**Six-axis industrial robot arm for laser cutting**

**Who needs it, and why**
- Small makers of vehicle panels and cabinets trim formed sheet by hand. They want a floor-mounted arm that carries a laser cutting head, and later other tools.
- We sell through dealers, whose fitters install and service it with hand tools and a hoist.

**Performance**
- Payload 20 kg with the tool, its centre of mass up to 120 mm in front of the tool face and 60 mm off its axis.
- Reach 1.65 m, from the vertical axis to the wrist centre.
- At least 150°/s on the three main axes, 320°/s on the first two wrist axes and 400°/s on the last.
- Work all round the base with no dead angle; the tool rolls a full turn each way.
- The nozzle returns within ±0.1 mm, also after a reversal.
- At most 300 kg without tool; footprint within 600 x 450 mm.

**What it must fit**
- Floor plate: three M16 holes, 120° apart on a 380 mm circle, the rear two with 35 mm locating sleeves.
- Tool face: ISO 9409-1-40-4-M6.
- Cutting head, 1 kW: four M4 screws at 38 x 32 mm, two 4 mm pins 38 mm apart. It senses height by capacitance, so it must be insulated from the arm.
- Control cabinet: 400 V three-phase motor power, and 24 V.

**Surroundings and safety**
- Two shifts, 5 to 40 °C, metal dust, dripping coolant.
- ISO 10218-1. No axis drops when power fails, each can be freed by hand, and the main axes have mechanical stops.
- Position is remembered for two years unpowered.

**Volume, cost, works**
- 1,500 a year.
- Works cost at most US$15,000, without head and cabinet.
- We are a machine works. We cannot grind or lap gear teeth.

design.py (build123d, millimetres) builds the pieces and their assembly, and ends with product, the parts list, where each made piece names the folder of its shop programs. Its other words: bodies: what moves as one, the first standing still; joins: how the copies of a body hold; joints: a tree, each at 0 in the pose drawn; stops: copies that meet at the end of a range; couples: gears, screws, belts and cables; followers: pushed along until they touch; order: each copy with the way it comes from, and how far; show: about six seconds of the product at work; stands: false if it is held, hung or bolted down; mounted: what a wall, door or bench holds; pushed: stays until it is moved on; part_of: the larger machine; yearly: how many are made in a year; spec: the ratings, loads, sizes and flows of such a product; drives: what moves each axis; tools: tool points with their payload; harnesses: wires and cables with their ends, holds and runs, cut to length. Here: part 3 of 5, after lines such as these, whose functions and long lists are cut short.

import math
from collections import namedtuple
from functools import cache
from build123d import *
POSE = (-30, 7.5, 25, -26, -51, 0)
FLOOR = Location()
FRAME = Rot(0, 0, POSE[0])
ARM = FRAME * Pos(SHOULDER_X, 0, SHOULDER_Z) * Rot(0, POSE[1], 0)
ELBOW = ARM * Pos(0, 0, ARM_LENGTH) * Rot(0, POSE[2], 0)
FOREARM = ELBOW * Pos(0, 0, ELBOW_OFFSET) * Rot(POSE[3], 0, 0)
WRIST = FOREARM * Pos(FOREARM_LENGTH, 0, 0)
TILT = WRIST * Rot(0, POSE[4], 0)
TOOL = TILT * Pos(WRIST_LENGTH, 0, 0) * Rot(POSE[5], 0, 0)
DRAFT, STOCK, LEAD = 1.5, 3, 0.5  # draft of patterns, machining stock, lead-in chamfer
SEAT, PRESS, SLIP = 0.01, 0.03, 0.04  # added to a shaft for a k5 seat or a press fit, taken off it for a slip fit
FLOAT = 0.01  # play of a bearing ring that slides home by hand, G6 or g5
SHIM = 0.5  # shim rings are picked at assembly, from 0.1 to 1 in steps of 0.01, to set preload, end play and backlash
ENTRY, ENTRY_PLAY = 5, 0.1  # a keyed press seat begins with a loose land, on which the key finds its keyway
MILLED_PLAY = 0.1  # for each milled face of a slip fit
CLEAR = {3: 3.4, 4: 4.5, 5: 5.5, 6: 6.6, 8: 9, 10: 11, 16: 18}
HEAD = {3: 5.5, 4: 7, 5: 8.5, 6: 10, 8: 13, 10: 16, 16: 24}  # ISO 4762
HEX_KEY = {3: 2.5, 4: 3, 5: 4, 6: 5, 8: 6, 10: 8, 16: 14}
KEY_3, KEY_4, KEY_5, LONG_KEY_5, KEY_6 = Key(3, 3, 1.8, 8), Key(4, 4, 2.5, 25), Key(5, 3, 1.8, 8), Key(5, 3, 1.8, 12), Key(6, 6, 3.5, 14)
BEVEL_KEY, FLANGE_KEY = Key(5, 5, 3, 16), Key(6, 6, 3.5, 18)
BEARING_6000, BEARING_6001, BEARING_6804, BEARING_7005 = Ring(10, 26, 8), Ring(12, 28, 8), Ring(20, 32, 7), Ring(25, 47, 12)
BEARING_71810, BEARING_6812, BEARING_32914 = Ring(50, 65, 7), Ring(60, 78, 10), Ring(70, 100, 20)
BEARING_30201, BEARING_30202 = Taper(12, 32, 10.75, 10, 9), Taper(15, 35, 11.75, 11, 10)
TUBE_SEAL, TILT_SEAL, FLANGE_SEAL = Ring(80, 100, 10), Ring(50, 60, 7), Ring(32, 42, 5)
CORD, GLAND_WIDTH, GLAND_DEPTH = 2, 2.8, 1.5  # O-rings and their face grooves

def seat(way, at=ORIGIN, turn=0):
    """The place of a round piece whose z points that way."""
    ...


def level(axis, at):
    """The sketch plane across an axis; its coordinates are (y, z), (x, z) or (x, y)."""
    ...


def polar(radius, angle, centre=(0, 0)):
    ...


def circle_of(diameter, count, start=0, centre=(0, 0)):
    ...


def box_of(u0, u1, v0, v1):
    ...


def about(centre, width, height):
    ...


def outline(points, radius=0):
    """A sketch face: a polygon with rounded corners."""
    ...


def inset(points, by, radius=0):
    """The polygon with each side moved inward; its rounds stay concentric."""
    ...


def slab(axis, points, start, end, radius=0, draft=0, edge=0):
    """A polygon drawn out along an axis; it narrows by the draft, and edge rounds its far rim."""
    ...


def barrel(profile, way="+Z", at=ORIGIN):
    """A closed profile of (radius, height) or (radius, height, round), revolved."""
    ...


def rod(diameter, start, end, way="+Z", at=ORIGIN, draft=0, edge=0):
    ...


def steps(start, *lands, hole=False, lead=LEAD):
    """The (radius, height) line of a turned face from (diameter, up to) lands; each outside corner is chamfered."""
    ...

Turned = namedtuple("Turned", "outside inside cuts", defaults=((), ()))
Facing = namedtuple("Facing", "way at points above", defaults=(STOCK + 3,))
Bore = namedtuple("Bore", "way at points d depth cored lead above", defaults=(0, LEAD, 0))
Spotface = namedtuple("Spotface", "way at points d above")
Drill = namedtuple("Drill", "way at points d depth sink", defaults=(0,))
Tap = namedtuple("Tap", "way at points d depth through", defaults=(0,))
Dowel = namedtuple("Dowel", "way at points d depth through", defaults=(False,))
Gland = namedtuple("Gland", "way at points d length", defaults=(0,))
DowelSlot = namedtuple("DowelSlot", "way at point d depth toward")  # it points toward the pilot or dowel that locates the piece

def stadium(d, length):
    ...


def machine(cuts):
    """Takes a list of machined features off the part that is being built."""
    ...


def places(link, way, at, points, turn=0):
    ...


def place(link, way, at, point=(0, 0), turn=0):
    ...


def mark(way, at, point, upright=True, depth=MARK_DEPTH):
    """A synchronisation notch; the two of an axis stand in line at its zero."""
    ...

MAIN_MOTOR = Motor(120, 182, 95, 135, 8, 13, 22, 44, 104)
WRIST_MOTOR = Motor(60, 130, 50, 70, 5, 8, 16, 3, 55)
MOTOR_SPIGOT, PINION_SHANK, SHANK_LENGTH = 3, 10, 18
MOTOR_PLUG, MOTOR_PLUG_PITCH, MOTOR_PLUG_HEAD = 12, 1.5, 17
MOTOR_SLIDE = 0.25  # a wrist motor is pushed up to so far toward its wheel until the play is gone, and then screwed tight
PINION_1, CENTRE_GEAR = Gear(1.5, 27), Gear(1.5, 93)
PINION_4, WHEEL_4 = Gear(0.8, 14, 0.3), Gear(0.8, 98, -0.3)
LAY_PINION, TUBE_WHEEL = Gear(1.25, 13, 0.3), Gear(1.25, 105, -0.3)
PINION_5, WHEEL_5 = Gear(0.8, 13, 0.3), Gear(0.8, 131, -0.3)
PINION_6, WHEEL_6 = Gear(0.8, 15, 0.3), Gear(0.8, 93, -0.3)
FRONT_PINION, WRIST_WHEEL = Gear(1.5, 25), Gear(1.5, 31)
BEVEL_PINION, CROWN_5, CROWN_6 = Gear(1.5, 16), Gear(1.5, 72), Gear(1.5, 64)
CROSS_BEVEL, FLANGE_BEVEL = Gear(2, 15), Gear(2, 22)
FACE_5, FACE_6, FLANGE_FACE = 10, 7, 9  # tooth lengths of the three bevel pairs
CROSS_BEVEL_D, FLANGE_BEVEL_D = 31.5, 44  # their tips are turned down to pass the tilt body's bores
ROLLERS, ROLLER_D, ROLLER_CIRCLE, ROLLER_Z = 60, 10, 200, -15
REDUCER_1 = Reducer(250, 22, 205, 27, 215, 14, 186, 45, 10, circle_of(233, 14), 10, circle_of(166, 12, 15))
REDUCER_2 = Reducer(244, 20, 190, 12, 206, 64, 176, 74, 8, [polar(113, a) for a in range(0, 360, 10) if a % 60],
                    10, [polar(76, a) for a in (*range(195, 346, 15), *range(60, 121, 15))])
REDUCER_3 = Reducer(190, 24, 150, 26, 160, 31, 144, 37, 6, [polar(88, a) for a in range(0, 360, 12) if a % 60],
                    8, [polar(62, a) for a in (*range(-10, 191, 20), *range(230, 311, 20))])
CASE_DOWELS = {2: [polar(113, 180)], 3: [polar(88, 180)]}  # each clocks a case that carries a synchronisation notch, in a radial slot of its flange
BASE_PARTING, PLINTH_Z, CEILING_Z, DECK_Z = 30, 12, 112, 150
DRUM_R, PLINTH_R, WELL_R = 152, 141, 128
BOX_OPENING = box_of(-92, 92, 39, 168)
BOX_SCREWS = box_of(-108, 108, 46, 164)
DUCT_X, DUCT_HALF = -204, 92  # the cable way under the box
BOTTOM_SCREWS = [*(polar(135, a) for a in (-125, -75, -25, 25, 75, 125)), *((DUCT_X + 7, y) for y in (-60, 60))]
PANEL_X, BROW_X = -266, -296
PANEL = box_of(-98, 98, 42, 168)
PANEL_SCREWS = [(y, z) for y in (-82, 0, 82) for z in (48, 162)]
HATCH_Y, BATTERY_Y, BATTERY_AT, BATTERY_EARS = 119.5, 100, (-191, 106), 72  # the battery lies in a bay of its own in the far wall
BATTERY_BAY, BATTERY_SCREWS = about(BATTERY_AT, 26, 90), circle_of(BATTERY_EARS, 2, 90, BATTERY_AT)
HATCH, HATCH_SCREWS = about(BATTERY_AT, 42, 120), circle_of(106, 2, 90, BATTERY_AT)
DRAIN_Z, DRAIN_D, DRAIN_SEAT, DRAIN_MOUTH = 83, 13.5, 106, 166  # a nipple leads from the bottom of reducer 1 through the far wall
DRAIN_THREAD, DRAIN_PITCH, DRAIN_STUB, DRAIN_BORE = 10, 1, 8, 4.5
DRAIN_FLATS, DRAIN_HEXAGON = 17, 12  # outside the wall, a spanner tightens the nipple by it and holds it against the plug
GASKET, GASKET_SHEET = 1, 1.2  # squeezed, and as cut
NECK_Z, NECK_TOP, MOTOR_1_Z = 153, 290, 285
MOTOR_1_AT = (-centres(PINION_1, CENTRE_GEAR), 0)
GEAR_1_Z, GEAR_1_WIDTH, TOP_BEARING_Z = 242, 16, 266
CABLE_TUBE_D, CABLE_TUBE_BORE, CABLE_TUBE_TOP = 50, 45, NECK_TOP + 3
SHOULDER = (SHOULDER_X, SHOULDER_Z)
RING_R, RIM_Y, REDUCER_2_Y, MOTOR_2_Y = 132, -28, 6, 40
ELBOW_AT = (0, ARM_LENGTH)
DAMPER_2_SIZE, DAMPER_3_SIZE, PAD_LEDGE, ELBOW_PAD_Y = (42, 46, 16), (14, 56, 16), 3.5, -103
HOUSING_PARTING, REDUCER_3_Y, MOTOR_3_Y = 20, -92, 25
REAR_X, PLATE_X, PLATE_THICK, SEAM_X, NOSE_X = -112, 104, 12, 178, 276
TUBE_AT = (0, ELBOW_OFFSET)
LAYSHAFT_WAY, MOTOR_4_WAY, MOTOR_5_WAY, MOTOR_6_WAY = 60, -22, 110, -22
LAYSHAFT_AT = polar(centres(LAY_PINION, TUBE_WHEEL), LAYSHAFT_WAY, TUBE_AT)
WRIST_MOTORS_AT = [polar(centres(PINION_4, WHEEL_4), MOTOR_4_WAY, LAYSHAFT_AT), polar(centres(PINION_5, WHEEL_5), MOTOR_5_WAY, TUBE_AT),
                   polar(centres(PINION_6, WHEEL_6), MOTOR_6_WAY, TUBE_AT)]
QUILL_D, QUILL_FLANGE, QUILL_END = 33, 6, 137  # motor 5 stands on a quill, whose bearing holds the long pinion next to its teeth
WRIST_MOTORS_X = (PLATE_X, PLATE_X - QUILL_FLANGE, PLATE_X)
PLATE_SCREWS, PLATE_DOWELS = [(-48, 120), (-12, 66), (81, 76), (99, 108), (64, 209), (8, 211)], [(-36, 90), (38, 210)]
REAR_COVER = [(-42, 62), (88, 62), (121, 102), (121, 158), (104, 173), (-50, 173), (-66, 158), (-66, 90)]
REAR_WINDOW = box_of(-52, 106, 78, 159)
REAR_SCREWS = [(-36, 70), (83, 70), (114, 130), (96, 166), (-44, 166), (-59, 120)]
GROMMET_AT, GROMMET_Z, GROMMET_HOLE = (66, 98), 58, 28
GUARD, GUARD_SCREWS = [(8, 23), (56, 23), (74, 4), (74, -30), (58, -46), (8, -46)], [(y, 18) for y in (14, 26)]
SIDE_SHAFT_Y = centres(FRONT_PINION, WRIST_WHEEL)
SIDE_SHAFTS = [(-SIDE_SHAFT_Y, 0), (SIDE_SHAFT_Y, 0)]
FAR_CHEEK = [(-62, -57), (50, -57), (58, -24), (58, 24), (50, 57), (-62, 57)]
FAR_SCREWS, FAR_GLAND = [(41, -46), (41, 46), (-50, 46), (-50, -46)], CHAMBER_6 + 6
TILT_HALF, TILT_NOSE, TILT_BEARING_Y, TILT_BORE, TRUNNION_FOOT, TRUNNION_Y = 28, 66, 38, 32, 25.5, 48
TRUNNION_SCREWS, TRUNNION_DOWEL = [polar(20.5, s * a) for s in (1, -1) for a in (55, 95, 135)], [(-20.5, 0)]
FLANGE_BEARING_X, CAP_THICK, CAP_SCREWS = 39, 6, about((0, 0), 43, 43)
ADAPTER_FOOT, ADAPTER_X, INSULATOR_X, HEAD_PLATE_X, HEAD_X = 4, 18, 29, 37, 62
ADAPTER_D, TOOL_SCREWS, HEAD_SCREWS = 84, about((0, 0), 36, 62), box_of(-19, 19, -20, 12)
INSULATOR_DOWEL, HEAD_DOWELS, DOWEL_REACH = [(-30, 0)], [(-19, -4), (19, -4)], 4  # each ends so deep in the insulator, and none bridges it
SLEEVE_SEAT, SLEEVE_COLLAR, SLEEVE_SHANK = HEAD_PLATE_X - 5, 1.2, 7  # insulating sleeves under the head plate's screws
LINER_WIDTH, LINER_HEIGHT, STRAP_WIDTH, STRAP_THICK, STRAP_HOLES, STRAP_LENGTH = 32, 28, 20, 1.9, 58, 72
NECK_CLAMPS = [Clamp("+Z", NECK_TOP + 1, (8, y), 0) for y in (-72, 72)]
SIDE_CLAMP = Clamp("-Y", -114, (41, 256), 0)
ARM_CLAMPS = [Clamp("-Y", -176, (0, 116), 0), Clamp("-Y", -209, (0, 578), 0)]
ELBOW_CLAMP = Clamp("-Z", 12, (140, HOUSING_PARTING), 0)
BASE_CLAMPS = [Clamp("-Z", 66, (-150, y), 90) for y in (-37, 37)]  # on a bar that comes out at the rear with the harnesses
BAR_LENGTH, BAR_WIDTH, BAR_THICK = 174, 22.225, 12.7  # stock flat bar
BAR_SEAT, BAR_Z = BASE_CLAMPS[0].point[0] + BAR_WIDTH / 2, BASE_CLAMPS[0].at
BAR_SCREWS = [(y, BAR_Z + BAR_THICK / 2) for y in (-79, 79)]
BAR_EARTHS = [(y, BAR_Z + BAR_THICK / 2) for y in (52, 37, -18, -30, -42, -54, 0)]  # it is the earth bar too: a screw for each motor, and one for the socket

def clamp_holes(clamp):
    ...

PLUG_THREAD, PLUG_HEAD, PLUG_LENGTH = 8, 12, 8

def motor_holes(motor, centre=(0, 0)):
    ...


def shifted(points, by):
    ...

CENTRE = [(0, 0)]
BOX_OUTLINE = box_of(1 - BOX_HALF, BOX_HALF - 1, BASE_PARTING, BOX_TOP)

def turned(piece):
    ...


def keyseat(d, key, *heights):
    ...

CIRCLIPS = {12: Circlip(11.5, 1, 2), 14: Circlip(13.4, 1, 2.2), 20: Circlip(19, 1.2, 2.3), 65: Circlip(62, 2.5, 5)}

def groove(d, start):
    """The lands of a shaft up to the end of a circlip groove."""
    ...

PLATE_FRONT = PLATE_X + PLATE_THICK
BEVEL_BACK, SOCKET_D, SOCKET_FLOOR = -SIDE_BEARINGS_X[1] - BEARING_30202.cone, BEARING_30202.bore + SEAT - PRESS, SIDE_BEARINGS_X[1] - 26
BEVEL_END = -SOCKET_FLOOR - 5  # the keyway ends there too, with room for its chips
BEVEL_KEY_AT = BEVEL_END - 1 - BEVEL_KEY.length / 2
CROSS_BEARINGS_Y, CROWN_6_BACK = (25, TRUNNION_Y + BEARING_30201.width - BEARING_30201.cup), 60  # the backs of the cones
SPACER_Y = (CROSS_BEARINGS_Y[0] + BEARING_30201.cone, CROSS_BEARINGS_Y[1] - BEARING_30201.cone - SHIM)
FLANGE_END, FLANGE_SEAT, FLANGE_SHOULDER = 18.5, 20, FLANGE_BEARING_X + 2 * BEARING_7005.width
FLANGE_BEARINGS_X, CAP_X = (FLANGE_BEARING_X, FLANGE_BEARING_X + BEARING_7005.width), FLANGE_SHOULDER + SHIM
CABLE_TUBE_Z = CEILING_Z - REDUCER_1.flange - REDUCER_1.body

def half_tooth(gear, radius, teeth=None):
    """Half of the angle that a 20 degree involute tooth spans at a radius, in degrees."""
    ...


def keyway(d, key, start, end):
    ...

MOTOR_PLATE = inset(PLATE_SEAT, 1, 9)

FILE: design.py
MOTOR_PLATE_CUTS = [
    *(cut for at in WRIST_MOTORS_AT[::2] for cut in (
        Bore("-X", PLATE_X, [at], WRIST_MOTOR.pilot + 2 * MOTOR_SLIDE, MOTOR_SPIGOT + 0.5, 0, 0.3),
        Spotface("-X", PLATE_FRONT + 0.5, [at], 18, PLATE_THICK - MOTOR_SPIGOT))),
    Bore("-X", PLATE_X, WRIST_MOTORS_AT[1:2], QUILL_D + 2 * MOTOR_SLIDE, PLATE_THICK + 0.5),
    Gland("-X", PLATE_X, WRIST_MOTORS_AT[1:2], WRIST_MOTOR.gland),
    *(Tap("-X", PLATE_X, motor_holes(WRIST_MOTOR, at), WRIST_MOTOR.screw, 7.5) for at in WRIST_MOTORS_AT),
    *(cut for at, bearing in ((TUBE_AT, BEARING_6000), (LAYSHAFT_AT, BEARING_6001)) for cut in (
        Bore("+X", PLATE_FRONT, [at], bearing.outside + FLOAT, bearing.width), Spotface("+X", PLATE_FRONT - bearing.width - 1, [at], 20, 1))),
    Spotface("+X", PLATE_X + 6.5, PLATE_SCREWS, 10, PLATE_THICK - 6.5),
    Drill("+X", PLATE_X + 6.5, PLATE_SCREWS, CLEAR[5], 6.5),
    Dowel("+X", PLATE_FRONT, PLATE_DOWELS[:1], 6, PLATE_THICK, True),
    DowelSlot("+X", PLATE_FRONT, PLATE_DOWELS[1], 6, PLATE_THICK + 0.5, PLATE_DOWELS[0])]


def make_motor_plate():
    with BuildPart() as plate:
        with BuildSketch(level("X", PLATE_X)):
            add(outline(MOTOR_PLATE))
        extrude(amount=PLATE_THICK)
        machine(MOTOR_PLATE_CUTS)
    return plate.part


QUILL_X, QUILL_OUTLINE, QUILL_CORNER = WRIST_MOTORS_X[1], about((0, 0), WRIST_MOTOR.side, WRIST_MOTOR.side), 4
QUILL_CUTS = [Bore("-Z", QUILL_X, CENTRE, WRIST_MOTOR.pilot, MOTOR_SPIGOT + 0.2),
              Bore("-Z", QUILL_X + MOTOR_SPIGOT + 0.2, CENTRE, BEARING_6001.outside + FLOAT, QUILL_END - QUILL_X - MOTOR_SPIGOT),
              Drill("-Z", QUILL_X, motor_holes(WRIST_MOTOR), CLEAR[WRIST_MOTOR.screw], QUILL_FLANGE)]


def make_pinion_quill():
    with BuildPart() as quill:
        with BuildSketch(level("Z", PLATE_X)):
            add(outline(QUILL_OUTLINE, QUILL_CORNER))
        extrude(amount=-QUILL_FLANGE)
        with BuildSketch(level("Z", PLATE_X)):
            Circle(QUILL_D / 2)
        extrude(amount=QUILL_END - PLATE_X)
        chamfer(quill.edges().sort_by(Axis.Z)[-1], LEAD)
        machine(QUILL_CUTS)
    return quill.part


CAP_OUTLINE, CAP_CORNER, CAP_SPIGOT = about((0, 0), 54, 54), 5, BEARING_7005.outside - 1.5 * MILLED_PLAY
CAP_CUTS = [Bore("+Z", TILT_NOSE + CAP_THICK, CENTRE, FLANGE_SEAL.outside, FLANGE_SEAL.width), Spotface("+Z", CAP_X - 0.5, CENTRE, 39, 5),
            Drill("+Z", TILT_NOSE + CAP_THICK, CAP_SCREWS, CLEAR[4], CAP_THICK), mark("+Z", TILT_NOSE + CAP_THICK, (29, 0), False, 4)]


def make_bearing_cap():
    with BuildPart() as cap:
        with BuildSketch(level("Z", TILT_NOSE)):
            add(outline(CAP_OUTLINE, CAP_CORNER))
        extrude(amount=CAP_THICK)
        with BuildSketch(level("Z", TILT_NOSE)):
            Circle(CAP_SPIGOT / 2)
        extrude(amount=CAP_X - TILT_NOSE)
        machine(CAP_CUTS)
    return cap.part


HEAD_PLATE, HEAD_PLATE_CORNER, HEAD_PLATE_THICK = about((0, 0), 54, 86), 4, HEAD_PLATE_X - INSULATOR_X
HEAD_PLATE_CUTS = [Spotface("+Z", SLEEVE_SEAT, TOOL_SCREWS, 12, HEAD_PLATE_X - SLEEVE_SEAT), Drill("+Z", SLEEVE_SEAT, TOOL_SCREWS, SLEEVE_SHANK, SLEEVE_SEAT - INSULATOR_X),
                   Tap("+Z", HEAD_PLATE_X, HEAD_SCREWS, 4, HEAD_PLATE_THICK, HEAD_PLATE_THICK), Dowel("+Z", HEAD_PLATE_X, HEAD_DOWELS, 4, HEAD_PLATE_THICK, True)]


def make_head_plate():
    with BuildPart() as plate:
        with BuildSketch(level("Z", INSULATOR_X)):
            add(outline(HEAD_PLATE, HEAD_PLATE_CORNER))
        extrude(amount=HEAD_PLATE_THICK)
        machine(HEAD_PLATE_CUTS)
    return plate.part


BAR_CUTS = [*(Tap(c.way, c.at, clamp_holes(c), 5, BAR_THICK, BAR_THICK) for c in BASE_CLAMPS), Drill("-X", BAR_SEAT - BAR_WIDTH, BAR_SCREWS, CLEAR[6], BAR_WIDTH),
            Tap("-X", BAR_SEAT - BAR_WIDTH, BAR_EARTHS, 4, 6)]


def make_clamp_bar():
    with BuildPart() as bar:
        with BuildSketch(Plane.XZ):
            add(outline(box_of(BAR_SEAT - BAR_WIDTH, BAR_SEAT, BAR_Z, BAR_Z + BAR_THICK)))
        extrude(amount=BAR_LENGTH / 2, both=True)
        machine(BAR_CUTS)
    return bar.part


# ================================================================ sheet pieces and boards, drawn flat on z = 0
Flat = namedtuple("Flat", "thick points radius holes windows drilled", defaults=((), (), ()))


def flat(piece):
    with BuildPart() as part:
        with BuildSketch():
            add(outline(piece.points, piece.radius))
            for d, points in piece.holes:
                with Locations(*points):
                    Circle(d / 2, mode=Mode.SUBTRACT)
            for points, radius in piece.windows:
                add(outline(points, radius), mode=Mode.SUBTRACT)
        extrude(amount=piece.thick)
        machine(piece.drilled)
    return part.part


SHEET, PANEL_THICK, BOARD_THICK, STANDOFF, STANDOFF_D = 3.04, 4.76, 1.6, 18, 4.2
PANEL_BACK, EARTH_WASHER = PANEL_X - GASKET, 1.5
PANEL_FACE = PANEL_BACK - PANEL_THICK
BOARD_X = PANEL_FACE + STANDOFF
POWER_AT, SIGNAL_AT, EARTH_AT = (-47, 77), (14, 72), (14, 95)
POWER_HOLES, POWER_WINDOW = about((0, 0), 83, 32), about((0, 0), 66, 36)  # bulkhead housing, size 10B
POWER_SCREWS, SIGNAL_SCREWS = shifted(POWER_HOLES, POWER_AT), about(SIGNAL_AT, 20, 20)
BUTTON_PITCH, BUTTON_D, BUTTON_THREAD, BUTTON_NUT, BUTTON_PINS = 16, 12, 0.75, 2.5, 5.08
BUTTONS_AT = (-29, 138)
BUTTONS = shifted([(BUTTON_PITCH * (k - 2.5), 0) for k in range(6)], BUTTONS_AT)
BUTTON_GUARD, BUTTON_GUARD_THICK, BUTTON_WELL = (120, 22.225), 9.525, 14.5  # stock flat bar; each button lies 4.5 deep in a well that only a fingertip enters
BUTTON_GUARD_SCREWS = circle_of(108, 2, 0, BUTTONS_AT)
BUTTON_GUARD_CUTS = [Drill("+Z", BUTTON_GUARD_THICK, points, d, BUTTON_GUARD_THICK) for points, d in ((BUTTONS, BUTTON_WELL), (BUTTON_GUARD_SCREWS, CLEAR[4]))]
BRAKE_BOARD_AT, BRAKE_BOARD_SIZE = (-29, 129), (110, 50)
MEASURE_BOARD_AT, MEASURE_BOARD_SIZE = (57, 105), (54, 98)
BRAKE_BOARD_HOLES, MEASURE_BOARD_HOLES = (about((0, 0), w - 9, h - 9) for w, h in (BRAKE_BOARD_SIZE, MEASURE_BOARD_SIZE))
STANDOFFS = shifted(BRAKE_BOARD_HOLES, BRAKE_BOARD_AT) + shifted(MEASURE_BOARD_HOLES, MEASURE_BOARD_AT)
BOTTOM = [(DUCT_X + 1, -DUCT_HALF + 2, 9), (-107, -DUCT_HALF + 2, 0), *((*polar(140 / math.cos(math.radians(17.5)), a), 138) for a in (-122.5 + 35 * k for k in range(8))),
          (-107, DUCT_HALF - 2, 0), (DUCT_X + 1, DUCT_HALF - 2, 9)]
FLATS = {
    "bottom_cover": Flat(SHEET, BOTTOM, 0, [(CLEAR[5], BOTTOM_SCREWS)]),
    "bottom_gasket": Flat(GASKET_SHEET, BOTTOM, 0, [(CLEAR[5], BOTTOM_SCREWS), (2 * WELL_R - 6, CENTRE)]),
    "battery_cover": Flat(SHEET, HATCH, 8, [(CLEAR[4], HATCH_SCREWS)]),
    "battery_gasket": Flat(GASKET_SHEET, HATCH, 8, [(CLEAR[4], HATCH_SCREWS)], [(BATTERY_BAY, 8)]),
    "cable_guard": Flat(SHEET, GUARD, 5, [(CLEAR[4], GUARD_SCREWS)]),
    "connector_panel": Flat(PANEL_THICK, PANEL, 5, [(CLEAR[4], PANEL_SCREWS), (20.4, [SIGNAL_AT]), (BUTTON_D + 0.3, BUTTONS)], [(shifted(POWER_WINDOW, POWER_AT), 2)],
                            [*(Tap("+Z", PANEL_THICK, holes, d, PANEL_THICK, PANEL_THICK) for d, holes in ((4, [*POWER_SCREWS, EARTH_AT, *BUTTON_GUARD_SCREWS]), (3, SIGNAL_SCREWS))),
                             Dowel("+Z", PANEL_THICK, STANDOFFS, STANDOFF_D, PANEL_THICK, True)]),
    "panel_gasket": Flat(GASKET_SHEET, PANEL, 5, [(CLEAR[4], PANEL_SCREWS)], [(inset(PANEL, 12, 18), 0)]),
    "far_cover": Flat(SHEET, inset(FAR_CHEEK, 1, 10), 0, [(CLEAR[4], FAR_SCREWS)]),
    "box_gasket": Flat(GASKET_SHEET, inset(BOX_OUTLINE, 2, 9), 0, [(CLEAR[6], BOX_SCREWS)], [(BOX_OPENING, 8)]),
    "rear_gasket": Flat(GASKET_SHEET, REAR_COVER, 8, [(CLEAR[5], REAR_SCREWS)], [(REAR_WINDOW, 24)]),
    "brake_board": Flat(BOARD_THICK, about((0, 0), *BRAKE_BOARD_SIZE), 0,
                        [(3.2, BRAKE_BOARD_HOLES), (1.2, [(y - BRAKE_BOARD_AT[0] + s * BUTTON_PINS / 2, z - BRAKE_BOARD_AT[1]) for y, z in BUTTONS for s in (-1, 1)])]),
    "measurement_board": Flat(BOARD_THICK, about((0, 0), *MEASURE_BOARD_SIZE), 0, [(3.2, MEASURE_BOARD_HOLES)])}


def make_bottom_cover():
    return flat(FLATS["bottom_cover"])


def make_bottom_gasket():
    return flat(FLATS["bottom_gasket"])


def make_battery_cover():
    return flat(FLATS["battery_cover"])


def make_battery_gasket():
    return flat(FLATS["battery_gasket"])


def make_cable_guard():
    return flat(FLATS["cable_guard"])


def make_connector_panel():
    return flat(FLATS["connector_panel"])


def make_button_guard():
    with BuildPart() as guard:
        with BuildSketch():
            with Locations(BUTTONS_AT):
                Rectangle(*BUTTON_GUARD)
        extrude(amount=BUTTON_GUARD_THICK)
        machine(BUTTON_GUARD_CUTS)
    return guard.part


def make_far_cover():
    return flat(FLATS["far_cover"])


def make_box_gasket():
    return flat(FLATS["box_gasket"])


def make_panel_gasket():
    return flat(FLATS["panel_gasket"])


def make_rear_gasket():
    return flat(FLATS["rear_gasket"])


def make_brake_board():
    return flat(FLATS["brake_board"])


def make_measurement_board():
    return flat(FLATS["measurement_board"])


STRAP_BEND = 2


def make_cable_strap():
    half, t, r = LINER_WIDTH / 2, STRAP_THICK, STRAP_BEND
    side = [(half, LINER_HEIGHT, r), (half, 0, r + t), (STRAP_LENGTH / 2, 0, 0), (STRAP_LENGTH / 2, t, 0), (half + t, t, r), (half + t, LINER_HEIGHT + t, r + t)]
    with BuildPart() as strap:
        with BuildSketch(Plane.XZ):
            add(outline([*side, *((-x, z, k) for x, z, k in side[::-1])]))
        extrude(amount=STRAP_WIDTH / 2, both=True)
        with GridLocations(STRAP_HOLES, 0, 2, 1):
            Hole(CLEAR[5] / 2)
    return strap.part


# ================================================================ moulded dampers, 90 Shore A
DAMPER_SEAT, BUSH_D, BUSH_FLANGE = 4, 7, 9.6  # the screw clamps a steel bush, not the rubber, and its head lies below half the height


def damper(size, draft):
    width, length, height = size
    with BuildPart() as part:
        with BuildSketch():
            RectangleRounded(width, length, 4)
        extrude(amount=height, taper=draft)
        fillet(part.edges().group_by(Axis.Z)[-1], 1.5)
        with Locations((0, 0, height)):
            CounterBoreHole(BUSH_D / 2 - 0.1, BUSH_FLANGE / 2 + 0.1, height - DAMPER_SEAT)
    return part.part


def make_shoulder_damper():
    return damper(DAMPER_2_SIZE, 6)


def make_elbow_damper():
    return damper(DAMPER_3_SIZE, 1)


# ================================================================ bought: motors, reducers and bevel gears
def motor_plan(motor):
    """Heights inside a motor, behind its flange: stator front and back, brake front and back, resolver front and back."""
    return [-round(motor.length * share) for share in (0.12, 0.56, 0.62, 0.78, 0.82, 0.92)]


def motor_sockets(motor):
    """The mouths of the power and resolver sockets, and the way that they look."""
    if motor is WRIST_MOTOR:
        return [(0, y, -motor.length - 4) for y in (-18, 18)], "-Z"
    return [(-motor.side / 2 - 12, y, 18 - motor.length) for y in (-16, 16)], "-X"


def motor_housing(motor, ribbed=False):
    half, cap = motor.side / 2, motor.length * 0.84
    notch = motor.circle / 2 * math.sqrt(0.5) - HEAD[motor.screw] / 2 - 1.5
    quarter = [(half, -notch, 2), (half, notch, 2), (notch + 4, notch, 2), (notch, notch + 4, 2)]
    section = [(*polar(math.hypot(x, y), math.degrees(math.atan2(y, x)) + 90 * k), r) for k in range(4) for x, y, r in quarter]
    mouths, looks = motor_sockets(motor)
    with BuildPart() as housing:
        with BuildSketch():
            RectangleRounded(motor.side, motor.side, motor.side / 15)
            with Locations(*motor_holes(motor)):
                Circle(CLEAR[motor.screw] / 2, mode=Mode.SUBTRACT)
        extrude(amount=-motor.flange)
        add(slab("Z", inset(section, 1), -motor.flange, -cap))
        add(slab("Z", section, -cap, -motor.length, edge=1.5))
        add(rod(motor.pilot - SLIP, 0, MOTOR_SPIGOT, edge=LEAD))
        if ribbed:
            add(slab("Y", box_of(-38, 38, -motor.length, -30), half - 2, half + 26, 11, 14, 2))  # cable duct
            add([rod(7, -42, 4 - cap, at=(x, half + 27, 0)) for x in (-16, 16)], mode=Mode.SUBTRACT)
            add(slab("X", box_of(-32, 32, 3 - cap, -34), half - 2, half + 1, 3))  # ribbed side plate
            add([slab("X", about((y, -cap / 2 - 15), 2, 100), half - 0.5, half + 2) for y in (-26, -21, -16, 16, 21, 26)], mode=Mode.SUBTRACT)
        if motor is MAIN_MOTOR:
            for z, outside in ((-motor.flange - 14, 1), (7 - motor.length, 0)):  # seams of the end shield and the lid
                add(slab("Z", inset(section, -0.5), z, z - 1) - slab("Z", inset(section, outside + 0.8), z, z - 1), mode=Mode.SUBTRACT)
            heads = about((0, -cap / 2 - 15.5), 54, 108) if ribbed else [(y, 18 - motor.length) for y in (-30, -10, 10, 30)]
            add([rod(6, half - 1, half + 2.5, "+X", (0, *at), edge=0.8) for at in heads])  # screws of the side plate or of the cap
            add([rod(2.5, half + 1.2, half + 3, "+X", (0, *at)) for at in heads], mode=Mode.SUBTRACT)
        for mouth, size in zip(mouths, (17, 12)):
            add(rod(size, -13, 0, looks, mouth) if looks == "-X" else slab("Z", about(mouth, 16, size - 4), mouth[2], mouth[2] + 5))
        add(rod(motor.side * 0.86, motor_plan(motor)[0] + 2, motor_plan(motor)[5] - 3), mode=Mode.SUBTRACT)
        add(rod(motor.shaft + 4.1, MOTOR_SPIGOT, -30), mode=Mode.SUBTRACT)
        machine([Gland("+Z", 0, CENTRE, motor.gland)])
        if motor is WRIST_MOTOR:
            machine([Drill("-Z", -motor.length, CENTRE, MOTOR_PLUG, PLUG_LENGTH)])
    return housing.part


def sleeve(bore, outside, start, end):
    with BuildPart() as part:
        with BuildSketch(Plane.XY.offset(start)):
            Circle(outside / 2)
            Circle(bore / 2, mode=Mode.SUBTRACT)
        extrude(amount=end - start)
    return part.part


MOTOR_SHOULDER = 24  # from the shaft's end


def motor_rotor(motor):
    plan, journal = motor_plan(motor), motor.shaft + 4
    disc = (plan[2] + plan[3]) / 2
    lands = [(journal, disc - 2), (motor.side * 0.66, disc + 2), (journal, plan[1] + 4), (motor.side * 0.5, plan[0] - 4)]
    with BuildPart() as rotor:
        if motor is WRIST_MOTOR:
            add(turned(Turned(steps(plan[5], *lands, (journal, motor.reach)))))
            add([rod(PINION_SHANK, motor.reach, motor.reach - SHANK_LENGTH - 1), keyway(PINION_SHANK, KEY_3, motor.reach - SHANK_LENGTH, motor.reach)], mode=Mode.SUBTRACT)
        else:
            add(turned(Turned(steps(plan[5], *lands, (journal, motor.reach - MOTOR_SHOULDER), (motor.shaft, motor.reach)))))
            add(slab("X", about((0, motor.reach - MOTOR_SHOULDER / 2), KEY_6.width, KEY_6.length), 0, motor.shaft / 2 + KEY_6.height - KEY_6.sunk, KEY_6.width / 2))
            add(rod(8, motor.reach, motor.reach - 19), mode=Mode.SUBTRACT)
    return rotor.part


@cache
def motor_insides(motor):
    """Stator, rotor, brake and resolver."""
    plan, outside, journal = motor_plan(motor), motor.side * 0.86, motor.shaft + 4
    with BuildPart() as brake:
        add(sleeve(journal + 0.1, outside, plan[3], plan[2]))
        with Locations((0, 0, (plan[2] + plan[3]) / 2)):
            Cylinder(motor.side * 0.34, 4.2, mode=Mode.SUBTRACT)
    return sleeve(motor.side * 0.5 + 1, outside, plan[1], plan[0]), motor_rotor(motor), brake.part, sleeve(journal + 1, outside, plan[5], plan[4])


def reducer_heights(reducer):
    """The ends of the case, from its seating face."""
    return (-reducer.flange - reducer.body, reducer.spigot) if reducer is REDUCER_1 else (-reducer.spigot, reducer.body)


def reducer_glands(reducer):
    """The O-ring circles on the case's flange and on the output face."""
    return reducer.spigot_d + 7, 2 * math.hypot(*reducer.out_holes[0]) - reducer.out_screw - 5


RACE = (ROLLER_Z - 0.9 * ROLLER_D, ROLLER_Z + 0.9 * ROLLER_D)  # where the case and the carrier of reducer 1 step out to their rollers


def with_raceway(body):
    """The vee of the crossed rollers, half of which lies in the case and half in the carrier."""
    with BuildPart() as part:
        add(body)
        with BuildSketch(Plane.XZ):
            with Locations((ROLLER_CIRCLE / 2, ROLLER_Z)):
                Rectangle(ROLLER_D + 2 * FLOAT, ROLLER_D + 2 * FLOAT, rotation=45)
        revolve(axis=Axis.Z, mode=Mode.SUBTRACT)
    return part.part


def crossed_rollers():
    with BuildPart() as rollers:
        add(sleeve(ROLLER_CIRCLE - 1, ROLLER_CIRCLE + 1, RACE[0] + 1, RACE[1] - 1))  # their cage
        for k, lean in enumerate((45, -45)):
            with Locations((0, 0, ROLLER_Z)), PolarLocations(ROLLER_CIRCLE / 2, ROLLERS // 2, k * 360 / ROLLERS):
                Cylinder(ROLLER_D / 2, ROLLER_D - 0.3, rotation=(0, lean, 0))
    return rollers.part


def reducer_case(reducer):
    low, high = reducer_heights(reducer)
    side = -1 if reducer is REDUCER_1 else 1
    lands = [(reducer.spigot_d, 0), (reducer.flange_d, reducer.flange), (reducer.body_d, high)] if side > 0 else [(reducer.body_d, -reducer.flange), (reducer.flange_d, 0), (reducer.spigot_d, high)]
    foot = [(reducer.carrier_d + 0.1, low + 14)] if side > 0 else [(reducer.carrier_d + 0.1, low + 4), (reducer.carrier_d + 8, RACE[0] - 1), (ROLLER_CIRCLE + 1.4, RACE[1] + 1)]
    bore = steps(low, *foot, (reducer.carrier_d + 3.1, high - 14), (reducer.carrier_d + 0.1, high), hole=True)
    way, axis = "-Z" if side > 0 else "+Z", (REDUCER_1, REDUCER_2, REDUCER_3).index(reducer) + 1
    cuts = [Drill(way, 0, reducer.case_holes, CLEAR[reducer.case_screw], reducer.flange), Gland(way, 0, CENTRE, reducer_glands(reducer)[0])]
    if axis == 1:
        port = [(0, DRAIN_Z - CEILING_Z)]
        cuts += [Facing("+Y", DRAIN_SEAT, box_of(-20, 20, low - 1, -reducer.flange)), Drill("+Y", DRAIN_SEAT, port, DRAIN_THREAD, DRAIN_STUB + 2)]
    else:
        front = 1 if axis == 2 else -1
        cuts += [DowelSlot(way, 0, *CASE_DOWELS[axis], 6, 9, *CENTRE), mark("+X" if front > 0 else "-X", front * reducer.body_d / 2, (0, high - 1))]
    case = turned(Turned(steps(low, *((d - SLIP, z) for d, z in lands), lead=1), bore, cuts))
    return with_raceway(case) if axis == 1 else case


INPUT_D, SLEEVE_D, OUTPUT_THREAD = 34, 70, 22
INPUT_GRIP = 45  # from the end of a motor's shaft to the head of the screw in its input gear


def reducer_carrier(reducer):
    low, high = reducer_heights(reducer)
    foot = [(reducer.carrier_d - SLIP, RACE[0]), (ROLLER_CIRCLE - 1.4, RACE[1])] if reducer is REDUCER_1 else [(reducer.carrier_d - SLIP, low + 14.05)]
    outside = steps(low, *foot, (reducer.carrier_d + 3, high - 14.05), (reducer.carrier_d - SLIP, reducer.output))
    gland = Gland("+Z", reducer.output, CENTRE, reducer_glands(reducer)[1])
    if reducer is REDUCER_1:
        return with_raceway(turned(Turned(outside, steps(low, (CABLE_TUBE_D + 1, low + 16), (SLEEVE_D + 0.1, reducer.output), hole=True),
                                          [gland, Drill("+Z", reducer.output, reducer.out_holes, CLEAR[reducer.out_screw], reducer.output - low)])))
    return turned(Turned(outside, cuts=[gland, Bore("-Z", low, CENTRE, INPUT_D + 0.1, reducer.output - low - 10), Drill("+Z", reducer.output, reducer.out_holes, reducer.out_screw, OUTPUT_THREAD)]))


def reducer_input(reducer, motor, motor_face):
    """The input gear, whose keyed socket takes the motor's shaft; a screw draws it against the shaft's shoulder. motor_face is measured from the reducer's seat."""
    start, head, end = motor_face + motor.reach - MOTOR_SHOULDER, motor_face + motor.reach + INPUT_GRIP, reducer.output - 10.5
    with BuildPart() as gear:
        add(turned(Turned(steps(start, (INPUT_D, end)), cuts=[Bore("-Z", start, CENTRE, motor.shaft, MOTOR_SHOULDER + 1)])))
        machine([Spotface("+Z", head, CENTRE, HEAD[8] + 1, end - head), Drill("+Z", head, CENTRE, CLEAR[8], INPUT_GRIP)])
        add(keyway(motor.shaft, KEY_6, start, start + MOTOR_SHOULDER), mode=Mode.SUBTRACT)
    return gear.part


def input_sleeve():
    start, end = CABLE_TUBE_Z + 16.05, TOP_BEARING_Z + BEARING_6812.width
    return turned(Turned(steps(start, (SLEEVE_D, GEAR_1_Z), *groove(65 + PRESS, GEAR_1_Z + GEAR_1_WIDTH), (65, TOP_BEARING_Z), (BEARING_6812.bore, end), lead=0.3),
                         steps(start, (CABLE_TUBE_D + 3, end), hole=True), [keyseat(65, KEY_6, GEAR_1_Z + GEAR_1_WIDTH / 2)]))


def bevel(gear, mate, face, back, tips=0):
    """A bevel gear for square shafts, its apex at the origin. back: its (radius, height) line from the heel round to the toe; tips: its turned diameter."""
    cone = math.atan2(gear.teeth, mate.teeth)
    slant, virtual = gear.module * math.hypot(gear.teeth, mate.teeth) / 2, gear.teeth / math.cos(cone)
    toe, back_r = 1 - face / slant, gear.module * virtual / 2

    def on_heel(height, across=0):
        return Vector(slant * math.sin(cone) + height * math.cos(cone), across, slant * math.cos(cone) - height * math.sin(cone))

    # The lapped spiral teeth are drawn straight, each flank as three flats, with more play than they have
    flank = [polar(r, half_tooth(gear, r, virtual) - math.degrees(0.065 * gear.module / r), (-back_r, 0)) for r in (back_r + gear.module * k for k in (-1.6, -0.6, 0.1, 0.9))]
    section = [*(on_heel(h, -w) for h, w in flank), *(on_heel(h, w) for h, w in flank[::-1])]
    root = on_heel(-1.3 * gear.module)
    with BuildPart() as part:
        with BuildSketch(Plane.XZ):
            add(outline([(root.X * (toe - 0.004), root.Z * (toe - 0.004)), (root.X * 1.004, root.Z * 1.004), *back]))
        revolve(axis=Axis.Z)
        with PolarLocations(0, gear.teeth):
            add(Solid.make_loft([Wire.make_polygon([p * scale for p in section]) for scale in (1, toe)], ruled=True))
        if tips:
            add(sleeve(tips, 2 * tips, 0, slant), mode=Mode.SUBTRACT)
    return part.part


def bored_bevel(body, bore, key, start, end, cuts=()):
    with BuildPart() as part:
        add(body)
        add([rod(bore, start, end), keyway(bore, key, start, end)], mode=Mode.SUBTRACT)
        machine(cuts)
    return part.part


def bevel_pinion(crown, face):
    heel, d = crown.module * crown.teeth / 2, BEARING_30202.bore
    stem = steps(heel + 1, (19, BEVEL_BACK), (d + SEAT, BEVEL_END - ENTRY), (d - ENTRY_PLAY, BEVEL_END))[1:]
    with BuildPart() as pinion:
        add(bevel(BEVEL_PINION, crown, face, [*stem, (0, BEVEL_END), (0, heel - face + 0.5)]))
        machine([keyseat(d, BEVEL_KEY, BEVEL_KEY_AT)])
    return pinion.part


CROWN_HUB, CROWN_5_WEB = TRUNNION_Y - SIDE_SHAFT_Y, 16


def crown_wheel_5():
    pilot = (BEARING_30201.outside - SLIP) / 2
    with BuildPart() as crown:
        add(bevel(CROWN_5, BEVEL_PINION, 10, [(53, 19), (30, 19), (28, CROWN_5_WEB), (0, CROWN_5_WEB), (0, CROWN_HUB - 4), (pilot, CROWN_HUB - 4), (pilot, CROWN_HUB), (27, CROWN_HUB), (27, 12)]))
        machine([Drill("+Z", CROWN_5_WEB, TRUNNION_SCREWS, CLEAR[5], CROWN_5_WEB - CROWN_HUB), Drill("+Z", CROWN_5_WEB, TRUNNION_DOWEL, 5, CROWN_5_WEB - CROWN_HUB)])
    return crown.part


def spline(start, end, over=0):
    """DIN 5480 12 x 0.8 x 13, with flat flanks."""
    flank = ((5.1, -9.5), (5.9, -4.5), (5.9, 4.5), (5.1, 9.5))
    return slab("Z", [polar(r + over, angle + 360 * k / 13) for k in range(13) for r, angle in flank], start, end)


WASHER_SEAT, CROWN_WASHER = CROWN_6_BACK - 0.8, 2
CROSS_END, CROSS_THREAD = WASHER_SEAT - 1, 12
SPLINE_PRESS, PULLER_HOLES = 0.02, circle_of(40, 2)


def crown_wheel_6():
    """Its splines are tight on their flanks. A stud in the cross bevel gear draws it on, so that no force passes the rollers, and two tapped holes take a puller."""
    back, hub = CROWN_6_BACK - SIDE_SHAFT_Y, CROSS_BEARINGS_Y[1] + SHIM - SIDE_SHAFT_Y
    with BuildPart() as crown:
        add(bevel(CROWN_6, BEVEL_PINION, FACE_6, [(47, back), (0, back), (0, hub), (10, hub), (12, hub + 1), (12, 12), (37, 12)]))
        add(spline(hub, back), mode=Mode.SUBTRACT)
        machine([Spotface("+Z", WASHER_SEAT - SIDE_SHAFT_Y, CENTRE, 16, 1), Drill("+Z", back, PULLER_HOLES, 5, back - hub)])
    return crown.part


def cross_bevel():
    """The near cone is pressed on; the far one slides, so that the shim under it can be changed."""
    back, end = CROSS_BEARINGS_Y[0] - SHIM, CROSS_BEARINGS_Y[1] - 0.5
    tight, free = (BEARING_30201.bore + SEAT) / 2, (BEARING_30201.bore - FLOAT) / 2
    stem = [(tight, back), (tight, SPACER_Y[0]), (free, SPACER_Y[0]), (free, end), (0, end)]
    with BuildPart() as gear:
        add(bevel(CROSS_BEVEL, FLANGE_BEVEL, FLANGE_FACE, [(11.5, 24), (8.4, back), *stem, (0, 15)], CROSS_BEVEL_D))
        add(spline(end, CROSS_END, SPLINE_PRESS))
        machine([Drill("+Z", CROSS_END, CENTRE, 5, CROSS_THREAD)])
    return gear.part


FLANGE_BEVEL_WEB = 11.5


def flange_bevel():
    body = bevel(FLANGE_BEVEL, CROSS_BEVEL, FLANGE_FACE, [(19, 20), (18, 21), (18, FLANGE_BEARING_X - 2), (15.5, FLANGE_BEARING_X - 1), (15.5, FLANGE_BEARING_X), (0, FLANGE_BEARING_X), (0, FLANGE_BEVEL_WEB), (12, FLANGE_BEVEL_WEB)], FLANGE_BEVEL_D)
    return bored_bevel(body, FLANGE_SEAT, FLANGE_KEY, FLANGE_END - 0.5, FLANGE_BEARING_X, [Drill("-Z", FLANGE_BEVEL_WEB, CENTRE, CLEAR[6], 8)])


# ================================================================ bought: standard parts
def socket_screw(profile, top, key, depth):
    with BuildPart() as screw:
        with BuildSketch(Plane.XZ):
            add(outline(profile))
        revolve(axis=Axis.Z)
        with BuildSketch(Plane.XY.offset(top)):
            RegularPolygon(key / 2, 6, major_radius=False)
        extrude(amount=-depth, mode=Mode.SUBTRACT)
    return screw.part


def shank(d, length):
    return [(0, -length), (d / 2 - LEAD, -length), (d / 2, LEAD - length)]


@cache
def cap_screw(d, length):
    return socket_screw([*shank(d, length), (d / 2, 0), (HEAD[d] / 2, 0), (HEAD[d] / 2, d * 0.9), (HEAD[d] / 2 - d * 0.09, d), (0, d)], d, HEX_KEY[d], d * 0.55)


@cache
def button_screw(d, length):
    return socket_screw([*shank(d, length), (d / 2, 0), (d * 0.95, 0), (d * 0.95, d * 0.08), (d * 0.7, d * 0.4), (d * 0.38, d * 0.55), (0, d * 0.55)], d * 0.55, d * 0.6, d * 0.35)


def sunk_screw(d, length):
    return socket_screw([*shank(d, length), (d / 2, -d * 0.62), (d * 1.12, 0), (0, 0)], 0, d * 0.62, d * 0.44)


def hex_nut(d, across, height):
    with BuildPart() as nut:
        with BuildSketch():
            RegularPolygon(across / 2, 6, major_radius=False)
            Circle(d / 2, mode=Mode.SUBTRACT)
        extrude(amount=height)
    return nut.part


def screw_plug(d, head):
    return socket_screw([*shank(d, PLUG_LENGTH), (d / 2, 0), (head / 2, 0), (head / 2, 3, LEAD), (0, 3)], 3, d / 2, 4)

def drain_nipple():
    length = DRAIN_MOUTH - DRAIN_SEAT
    with BuildPart() as nipple:
        add(turned(Turned(steps(-DRAIN_STUB, (DRAIN_THREAD, 0), (DRAIN_D, length)), steps(-DRAIN_STUB, (DRAIN_BORE, length - 10), (PLUG_THREAD, length), hole=True, lead=0.3))))
        add(Pos(0, 0, length - DRAIN_HEXAGON) * hex_nut(DRAIN_THREAD, DRAIN_FLATS, DRAIN_HEXAGON))
    return nipple.part


@cache
def dowel(d, length):
    return turned(Turned(steps(0, (d, length), lead=0.6)))


@cache
def key_of(key):
    """A parallel key, with the shaft's surface at x = 0."""
    return slab("X", about((0, 0), key.width, key.length), -key.sunk, key.height - key.sunk, key.width / 2)


def bearing_ring(bearing, seat_d, play):
    wall, edge = (bearing.outside - bearing.bore) / 2, bearing.width / 3 - play / 2
    land, ridge = (bearing.bore / 2 + share * wall + play for share in (0.32, 0.6))
    race = [(land, edge), (ridge, edge), (ridge, bearing.width - edge), (land, bearing.width - edge)] if bearing == BEARING_6001 else []
    return barrel([(seat_d / 2, 0), (land, 0), *race, (land, bearing.width), (seat_d / 2, bearing.width)])


def taper_race(bearing, z):
    """The rollers of the small taper bearings are left out, and cup and cone meet on one slope; the cone's back lies on z = 0."""
    return bearing.outside * 0.45 - z * math.tan(math.radians(13)), z


@cache
def bearing_cone(bearing):
    rib = bearing.width - bearing.cup
    return barrel([(bearing.bore / 2, 0), (bearing.outside * 0.36, 0), taper_race(bearing, rib), taper_race(bearing, bearing.cone), (bearing.bore / 2, bearing.cone)])


@cache
def bearing_cup(bearing):
    race = [taper_race(bearing, z) for z in (bearing.width - bearing.cup, bearing.width)]
    return barrel([*((bearing.outside / 2, z) for _, z in race), *race[::-1]])


@cache
def inner_ring(bearing):
    return bearing_ring(bearing, bearing.bore, 0)


@cache
def outer_ring(bearing):
    return bearing_ring(bearing, bearing.outside, 0.05)


@cache
def lip_seal(seal):
    lip, back = seal.bore / 2, seal.outside / 2
    t = min(0.5, (back - lip) / 10)
    return barrel([(lip + 2 * t, 0), (back, 0), (back, seal.width), (back - 3 * t, seal.width), (back - 3 * t, 3 * t), (lip + 4 * t, 3 * t),
                   (lip + 3 * t, seal.width - t), (lip, seal.width - t), (lip, seal.width - 4 * t)])


@cache
def o_ring(d, length=0):
    """An O-ring as it lies in a groove of that middle diameter, round or drawn out by a length."""
    with BuildPart() as ring:
        if length:
            with BuildSketch(Plane.YZ):
                with Locations((d / 2, 0)):
                    Circle(CORD / 2)
            sweep(path=stadium(d, length).outer_wire())
        else:
            Torus(d / 2, CORD / 2)
    return ring.part


def open_ring(bore, outside, thick):
    with BuildPart() as ring:
        with BuildSketch():
            Circle(outside / 2)
            Circle(bore / 2, mode=Mode.SUBTRACT)
            with Locations((-outside / 2, 0)):
                Rectangle(outside, bore / 6, mode=Mode.SUBTRACT)
        extrude(amount=thick)
    return ring.part


@cache
def circlip(d):
    clip = CIRCLIPS[d]
    return open_ring(clip.groove, clip.groove + 2 * clip.rim, clip.thick)


SHIMS = {"Tube": (70, 79), "Tilt": (50, 54), "Flange": (37, 47), "Bevel": (12, 17), "Layshaft": (20, 28), "Centre shaft": (20, 26), "Hollow shaft": (26, 32),
         "Side shaft": (28, 35), "Cross preload": (12, 17)}


@cache
def shim(name):
    bore, outside = SHIMS[name]
    return sleeve(bore + 0.1, outside - 0.1, 0, SHIM)


def damper_bush():
    return turned(Turned(steps(0, (BUSH_D, DAMPER_SEAT), (BUSH_FLANGE, DAMPER_SEAT + 1), lead=0.2), [(2.65, 0), (2.65, DAMPER_SEAT + 1)]))


def insulating_sleeve():
    return turned(Turned(steps(-2.8, (SLEEVE_SHANK - 0.1, 0), (11.5, SLEEVE_COLLAR), lead=0.2), [(2.65, -2.8), (2.65, SLEEVE_COLLAR)]))


ARM_BUNDLE, FRAME_BUNDLE, WRIST_BUNDLE = 21, 16, 18
ARM_CORES, FRAME_CORES = 12, 10  # the same two bundles without their jackets, in axis 1 and the base
GRIP = 0.6  # by which liners and grommet are too small for their cables, and too large for their seats


def clamp_liner(bundle):
    with BuildPart() as liner:
        with BuildSketch(Plane.XZ):
            with Locations((0, (LINER_HEIGHT + GRIP) / 2)):
                RectangleRounded(LINER_WIDTH, LINER_HEIGHT + GRIP, STRAP_BEND)
        extrude(amount=STRAP_WIDTH / 2, both=True)
        lip = box_of(-LINER_WIDTH / 2 - 1.5, LINER_WIDTH / 2 + 1.5, 0, LINER_HEIGHT + 1.5)
        add([slab("Y", lip, s * STRAP_WIDTH / 2, s * (STRAP_WIDTH / 2 + 1.5), 3) for s in (-1, 1)])
        add(rod(bundle - GRIP, -STRAP_WIDTH, STRAP_WIDTH, "+Y", (0, 0, LINER_HEIGHT / 2)), mode=Mode.SUBTRACT)
    return liner.part


TUBE_CAP_THICK, TUBE_CAP_SQUEEZE, TUBE_CAP_HOLES = 8, 0.9, (10, -11.5)


def cable_tube_cap():
    with BuildPart() as cap:
        with BuildSketch():
            Circle(CABLE_TUBE_BORE / 2 + TUBE_CAP_SQUEEZE)
            for x, bundle in zip(TUBE_CAP_HOLES, (ARM_BUNDLE, FRAME_BUNDLE)):
                with Locations((x, 0)):
                    Circle((bundle - GRIP) / 2, mode=Mode.SUBTRACT)
        extrude(amount=-TUBE_CAP_THICK)
        chamfer(cap.faces().sort_by(Axis.Z)[0].outer_wire().edges(), TUBE_CAP_SQUEEZE + LEAD)
    return cap.part


def cable_tube_mouth():
    r = CABLE_TUBE_BORE / 2 + PRESS
    return barrel([(r - 1.5, 10), (r - 1.5, -8, 7), (r + 7, -8), (r + 7, 0), (r, 0), (r, 9.5), (r - LEAD, 10)])


def grommet():
    return turned(Turned(steps(-14, (GROMMET_HOLE + GRIP, 0), (GROMMET_HOLE + 6, 4), lead=1), steps(-14, (WRIST_BUNDLE - GRIP, 4), hole=True, lead=1)))


# ================================================================ bought: electrics
POWER_DEPTH, SIGNAL_DEPTH = 16, 12


def power_socket():
    with BuildPart() as socket:
        add(flat(Flat(4, about((0, 0), 93, 43), 4, [(CLEAR[4], POWER_HOLES)])))
        add([slab("Z", about((0, 0), 73, 43), 4, 26, 5), slab("Z", inset(POWER_WINDOW, 1, 3), 0, -POWER_DEPTH)])
        add(slab("Z", about((0, 0), 65, 35), 12, 26, 2), mode=Mode.SUBTRACT)
        with BuildSketch(Plane.XY.offset(12)):
            with Locations((-14, 0)), GridLocations(6, 7, 4, 3):  # the phases of motors 3 to 6
                Circle(0.8)
            with Locations((16, 0)), GridLocations(10, 12, 3, 2):  # those of motors 1 and 2
                Circle(2)
        extrude(amount=10)
    return socket.part


def signal_socket():
    with BuildPart() as socket:
        add(flat(Flat(3, about((0, 0), 27, 27), 3, [(CLEAR[3], about((0, 0), 20, 20))])))
        add([sleeve(18, 22, 3, 22), rod(20, 0, -SIGNAL_DEPTH)])
        with BuildSketch(Plane.XY.offset(3)):
            with PolarLocations(5.5, 8):
                Circle(0.5)
        extrude(amount=14)
    return socket.part


def release_button():
    with BuildPart() as button:
        add(turned(Turned(steps(-STANDOFF, (BUTTON_D, 0), (14, 2), (9, 5)))))
        with BuildSketch(Plane.XY.offset(-STANDOFF)):
            with GridLocations(BUTTON_PINS, 0, 2, 1):
                Circle(0.5)
        extrude(amount=-BOARD_THICK - 1)
    return button.part


def battery():
    with BuildPart() as pack:
        add(flat(Flat(2, about((0, 0), 82, 20), 4, [(CLEAR[4], circle_of(BATTERY_EARS, 2))])))
        add(slab("Z", about((0, 0), 58, 20), 2, 18, 3, edge=2))
    return pack.part


# ================================================================ bought: labels and cutting head
LABEL_THICK = 0.3


def drum_label():
    def drum_r(z):
        return DRUM_R - 2 * (z - BASE_PARTING) / (CEILING_Z - BASE_PARTING)
    with BuildPart() as label:
        with BuildSketch(Plane.XZ):
            add(outline([(drum_r(46), 46), (drum_r(46) + LABEL_THICK, 46), (drum_r(102) + LABEL_THICK, 102), (drum_r(102), 102)]))
        revolve(axis=Axis.Z, revolution_arc=38)
    return label.part


def box_label():
    return slab("Z", about((0, 0), 48, 68), 0, LABEL_THICK, 2)


def base_tag():
    return slab("Z", about((0, 0), 36, 26), 0, 2, 2)


HEAD_AXIS = (HEAD_X, 0, 0)
HEAD_FRONT = 2 * HEAD_X - HEAD_PLATE_X


def head_body():
    with BuildPart() as body:
        add(slab("Z", about((HEAD_X, 0), HEAD_FRONT - HEAD_PLATE_X, 50), -52, 20, 3, edge=1))
        add(slab("Y", box_of(HEAD_X - 6, HEAD_X + 6, -50, -4), -23.5, -26, 5), mode=Mode.SUBTRACT)
        add([p * cap_screw(4, 4) for p in places(Location(), "+Z", 20, about((HEAD_X, 0), 39, 39))])
        machine([Drill("+X", HEAD_FRONT, HEAD_SCREWS, CLEAR[4], 50), Spotface("+X", HEAD_FRONT - 6, HEAD_SCREWS, 8, 6), Drill("-X", HEAD_PLATE_X, HEAD_DOWELS[:1], 4, DOWEL_REACH + 1),
                 DowelSlot("-X", HEAD_PLATE_X, HEAD_DOWELS[1], 4, DOWEL_REACH + 1, HEAD_DOWELS[0]),
                 Spotface("-Y", -23, [(HEAD_X - 20, -42), (HEAD_X - 8, 15), (HEAD_X + 8, 15), (HEAD_X + 18, -44)], 4, 2)])
    return body.part


def head_collimator():
    with BuildPart() as part:
        add(slab("Z", about((HEAD_X, 0), 46, 46), 28, 130, 4, edge=1))
        add(slab("Y", box_of(HEAD_X - 14, HEAD_X - 8, 32, 122), -19, -24, 2.5), mode=Mode.SUBTRACT)
        add(seat("-Y", (HEAD_X - 11, -23, 106)) * cap_screw(4, 6))  # it locks the focus in the slot
        add(rod(44, 20, 28, at=HEAD_AXIS))
    return part.part


def head_focus_unit():
    with BuildPart() as part:
        add(slab("Z", about((HEAD_X, 0), 47, 46), -52, -98, 6, edge=3))
        add([seat("-Y", (HEAD_X + x, -23, -64)) * cap_screw(5, 4) for x in (-13, 13)])
        add(slab("Y", about((HEAD_X, -78), 14, 26), -22, -26, 3))
        machine([Drill("-Y", -26, [(HEAD_X, -74)], 7, 3)])
    return part.part


def head_nozzle():
    with BuildPart() as part:
        add(barrel([(0, -98), (17, -98), (17, -104), (15, -106), (14, -128), (12.5, -130), (12.5, -143), (12, -143.5), (12.5, -144), (12.5, -153),
                    (4, -155), (0.8, -157), (0.8, -140), (0, -140)], at=HEAD_AXIS))
        with Locations((HEAD_X, 0, -138), (HEAD_X, 0, -148)), PolarLocations(0, 8, 22.5):  # holes for a hook spanner
            add(rod(2.5, 10.5, 14, "+X"), mode=Mode.SUBTRACT)
    return part.part


def head_fibre_cap():
    ribs = [(15 + rise, z + along) for z in range(163, 184, 6) for rise, along in ((0, 0), (1, 1.5), (0, 3))]
    return barrel([(0, 158), (15.5, 158, 2), *ribs, (12.5, 208, 3), (0, 208)], at=HEAD_AXIS)


MANIFOLD = Pos(HEAD_X, -20, 136) * Rot(0, -66, 0)  # the coolant pipe on the fibre socket
HOSE_D = 4
HOSE_ENDS = [((30, -28, 148), (1, 0, -0.35)), ((HEAD_FRONT + 5, -10, 26), (0.25, 0, 1)),
             ((HEAD_FRONT + 5, -10, 8), (0, 0, -1)), ((HEAD_FRONT + 5, -10, -30), (0, 0, 1)),
             ((18, -20, 147), (0.2, 0, -1)), ((4, -20, 153), (-0.45, 0, -1))]


def head_fibre_socket():
    with BuildPart() as part:
        add(barrel([(0, 130), (21, 130), (21, 140), (16, 142), (16, 150), (20, 151), (20, 158), (0, 158)], at=HEAD_AXIS))
        with Locations((HEAD_X, 0, 152)), PolarLocations(20.3, 24):  # flutes of the locking ring
            add(rod(2.5, 0, 7), mode=Mode.SUBTRACT)
        add(seat("+X", (HEAD_X + 21, 0, 154.5)) * cap_screw(4, 6))
        add(MANIFOLD * turned(Turned(steps(-3, (9, 30), (11, 44), (8, 70), (11, 84)))))
        add(rod(7, -12, 3, "-Y", Vector(HOSE_ENDS[0][0]) - Vector(6, 0, -2)))
        add([Solid.make_cylinder(3, 8, Plane(at, z_dir=-Vector(out))) for at, out in (HOSE_ENDS[0], *HOSE_ENDS[4:])])
    return part.part


def head_fittings():
    with BuildPart() as part:
        add(slab("X", box_of(-13, -7, -40, 20), HEAD_FRONT, HEAD_FRONT + 1.5))
        add([rod(8, start, end, at=(HEAD_FRONT + 5, -10, 0)) for start, end in ((8, 26), (-30, -44))])
    return part.part


def head_sensor():
    return slab("Z", about((HEAD_X + 27.5, -8), 8, 14), -55, -92, 2, edge=1.5)


# ================================================================ where the drives stand
def meshed(driver, turn, toward, follower, back=None):
    """The turn of a gear that meshes with the driver; toward and back are the ways from each of the two to the contact."""
    return (toward + 180 if back is None else back) + ((toward - turn) * driver.teeth + 180) / follower.teeth


TIMING = (8, 13)  # teeth of the cross shaft and side shaft 6: both front pinions then stand in line; with the brakes of motors 5 and 6 lifted they turn as the wrist slides into mesh
CENTRE_GEAR_TURN = meshed(PINION_1, 0, 0, CENTRE_GEAR)
LAYSHAFT_TURN = meshed(TUBE_WHEEL, POSE[3], LAYSHAFT_WAY, LAY_PINION)
CROSS_TURN = meshed(FLANGE_BEVEL, POSE[5], 0, CROSS_BEVEL, 0) + TIMING[0] * 360 / CROSS_BEVEL.teeth
SIDE_TURNS = [-meshed(CROWN_5, -POSE[4], 180, BEVEL_PINION, 180), -meshed(CROWN_6, CROSS_TURN + POSE[4], 180, BEVEL_PINION, 0) - TIMING[1] * 360 / BEVEL_PINION.teeth]
HOLLOW_TURN, CENTRE_TURN = (meshed(WRIST_WHEEL, turn, toward, FRONT_PINION) for turn, toward in zip(SIDE_TURNS, (0, 180)))
PINION_TURNS = [meshed(WHEEL_4, LAYSHAFT_TURN, MOTOR_4_WAY, PINION_4), meshed(WHEEL_5, HOLLOW_TURN + POSE[3], MOTOR_5_WAY, PINION_5),
                meshed(WHEEL_6, CENTRE_TURN + POSE[3], MOTOR_6_WAY, PINION_6)]

REDUCERS = (REDUCER_1, REDUCER_2, REDUCER_3)
CASES = [place(FLOOR, "+Z", CEILING_Z), place(FRAME, "-Y", REDUCER_2_Y, SHOULDER), place(ELBOW, "-Y", REDUCER_3_Y)]
CARRIERS = [place(FRAME, "+Z", CEILING_Z), place(ARM, "-Y", REDUCER_2_Y), place(ARM, "-Y", REDUCER_3_Y, ELBOW_AT)]
MAIN_ROTORS = [place(FRAME, "-Z", MOTOR_1_Z, MOTOR_1_AT), place(FRAME, "-Y", MOTOR_2_Y, SHOULDER)]
MAIN_MOTORS = [MAIN_ROTORS[0] * Rot(0, 0, 90), MAIN_ROTORS[1]]
ELBOW_ROTOR = place(ELBOW, "-Y", MOTOR_3_Y)
MOTOR_3 = ELBOW_ROTOR * Rot(0, 0, 180)
WRIST_MOTOR_TURNS = (-90, 0, 0)  # motor 4 turns its power socket away from the harness, which leaves its cable room to bend
WRIST_MOTORS = [place(ELBOW, "+X", *where) for where in zip(WRIST_MOTORS_X, WRIST_MOTORS_AT, WRIST_MOTOR_TURNS)]
ON_QUILL = place(ELBOW, "+X", 0, WRIST_MOTORS_AT[1])

# The shafts' places: z runs along each, measured as on its link.
ON_SLEEVE = place(FRAME, "+Z", 0, turn=CENTRE_GEAR_TURN)
ON_PINIONS = [place(ELBOW, "+X", 0, at, turn) for at, turn in zip(WRIST_MOTORS_AT, PINION_TURNS)]
ON_LAYSHAFT = place(ELBOW, "+X", 0, LAYSHAFT_AT, LAYSHAFT_TURN)
ON_TUBE, ON_HOLLOW, ON_CENTRE = (place(FOREARM, "+X", 0, turn=turn) for turn in (0, HOLLOW_TURN, CENTRE_TURN))
ON_SIDES = [place(WRIST, "+X", 0, at, turn) for at, turn in zip(SIDE_SHAFTS, SIDE_TURNS)]
ON_TRUNNIONS = [place(TILT, way, 0) for way in ("-Y", "+Y")]
ON_CROSS = place(TILT, "+Y", 0, turn=CROSS_TURN)
ON_NOSE, ON_FLANGE, ON_TOOL = place(TILT, "+X", 0), place(TILT, "+X", 0, turn=POSE[5]), place(TOOL, "+X", 0)

ARM_HARNESS_CLAMPS = [(FLOOR, BASE_CLAMPS[0]), (FRAME, NECK_CLAMPS[0]), (FRAME, SIDE_CLAMP), (ARM, ARM_CLAMPS[0]), (ARM, ARM_CLAMPS[1]), (ELBOW, ELBOW_CLAMP)]
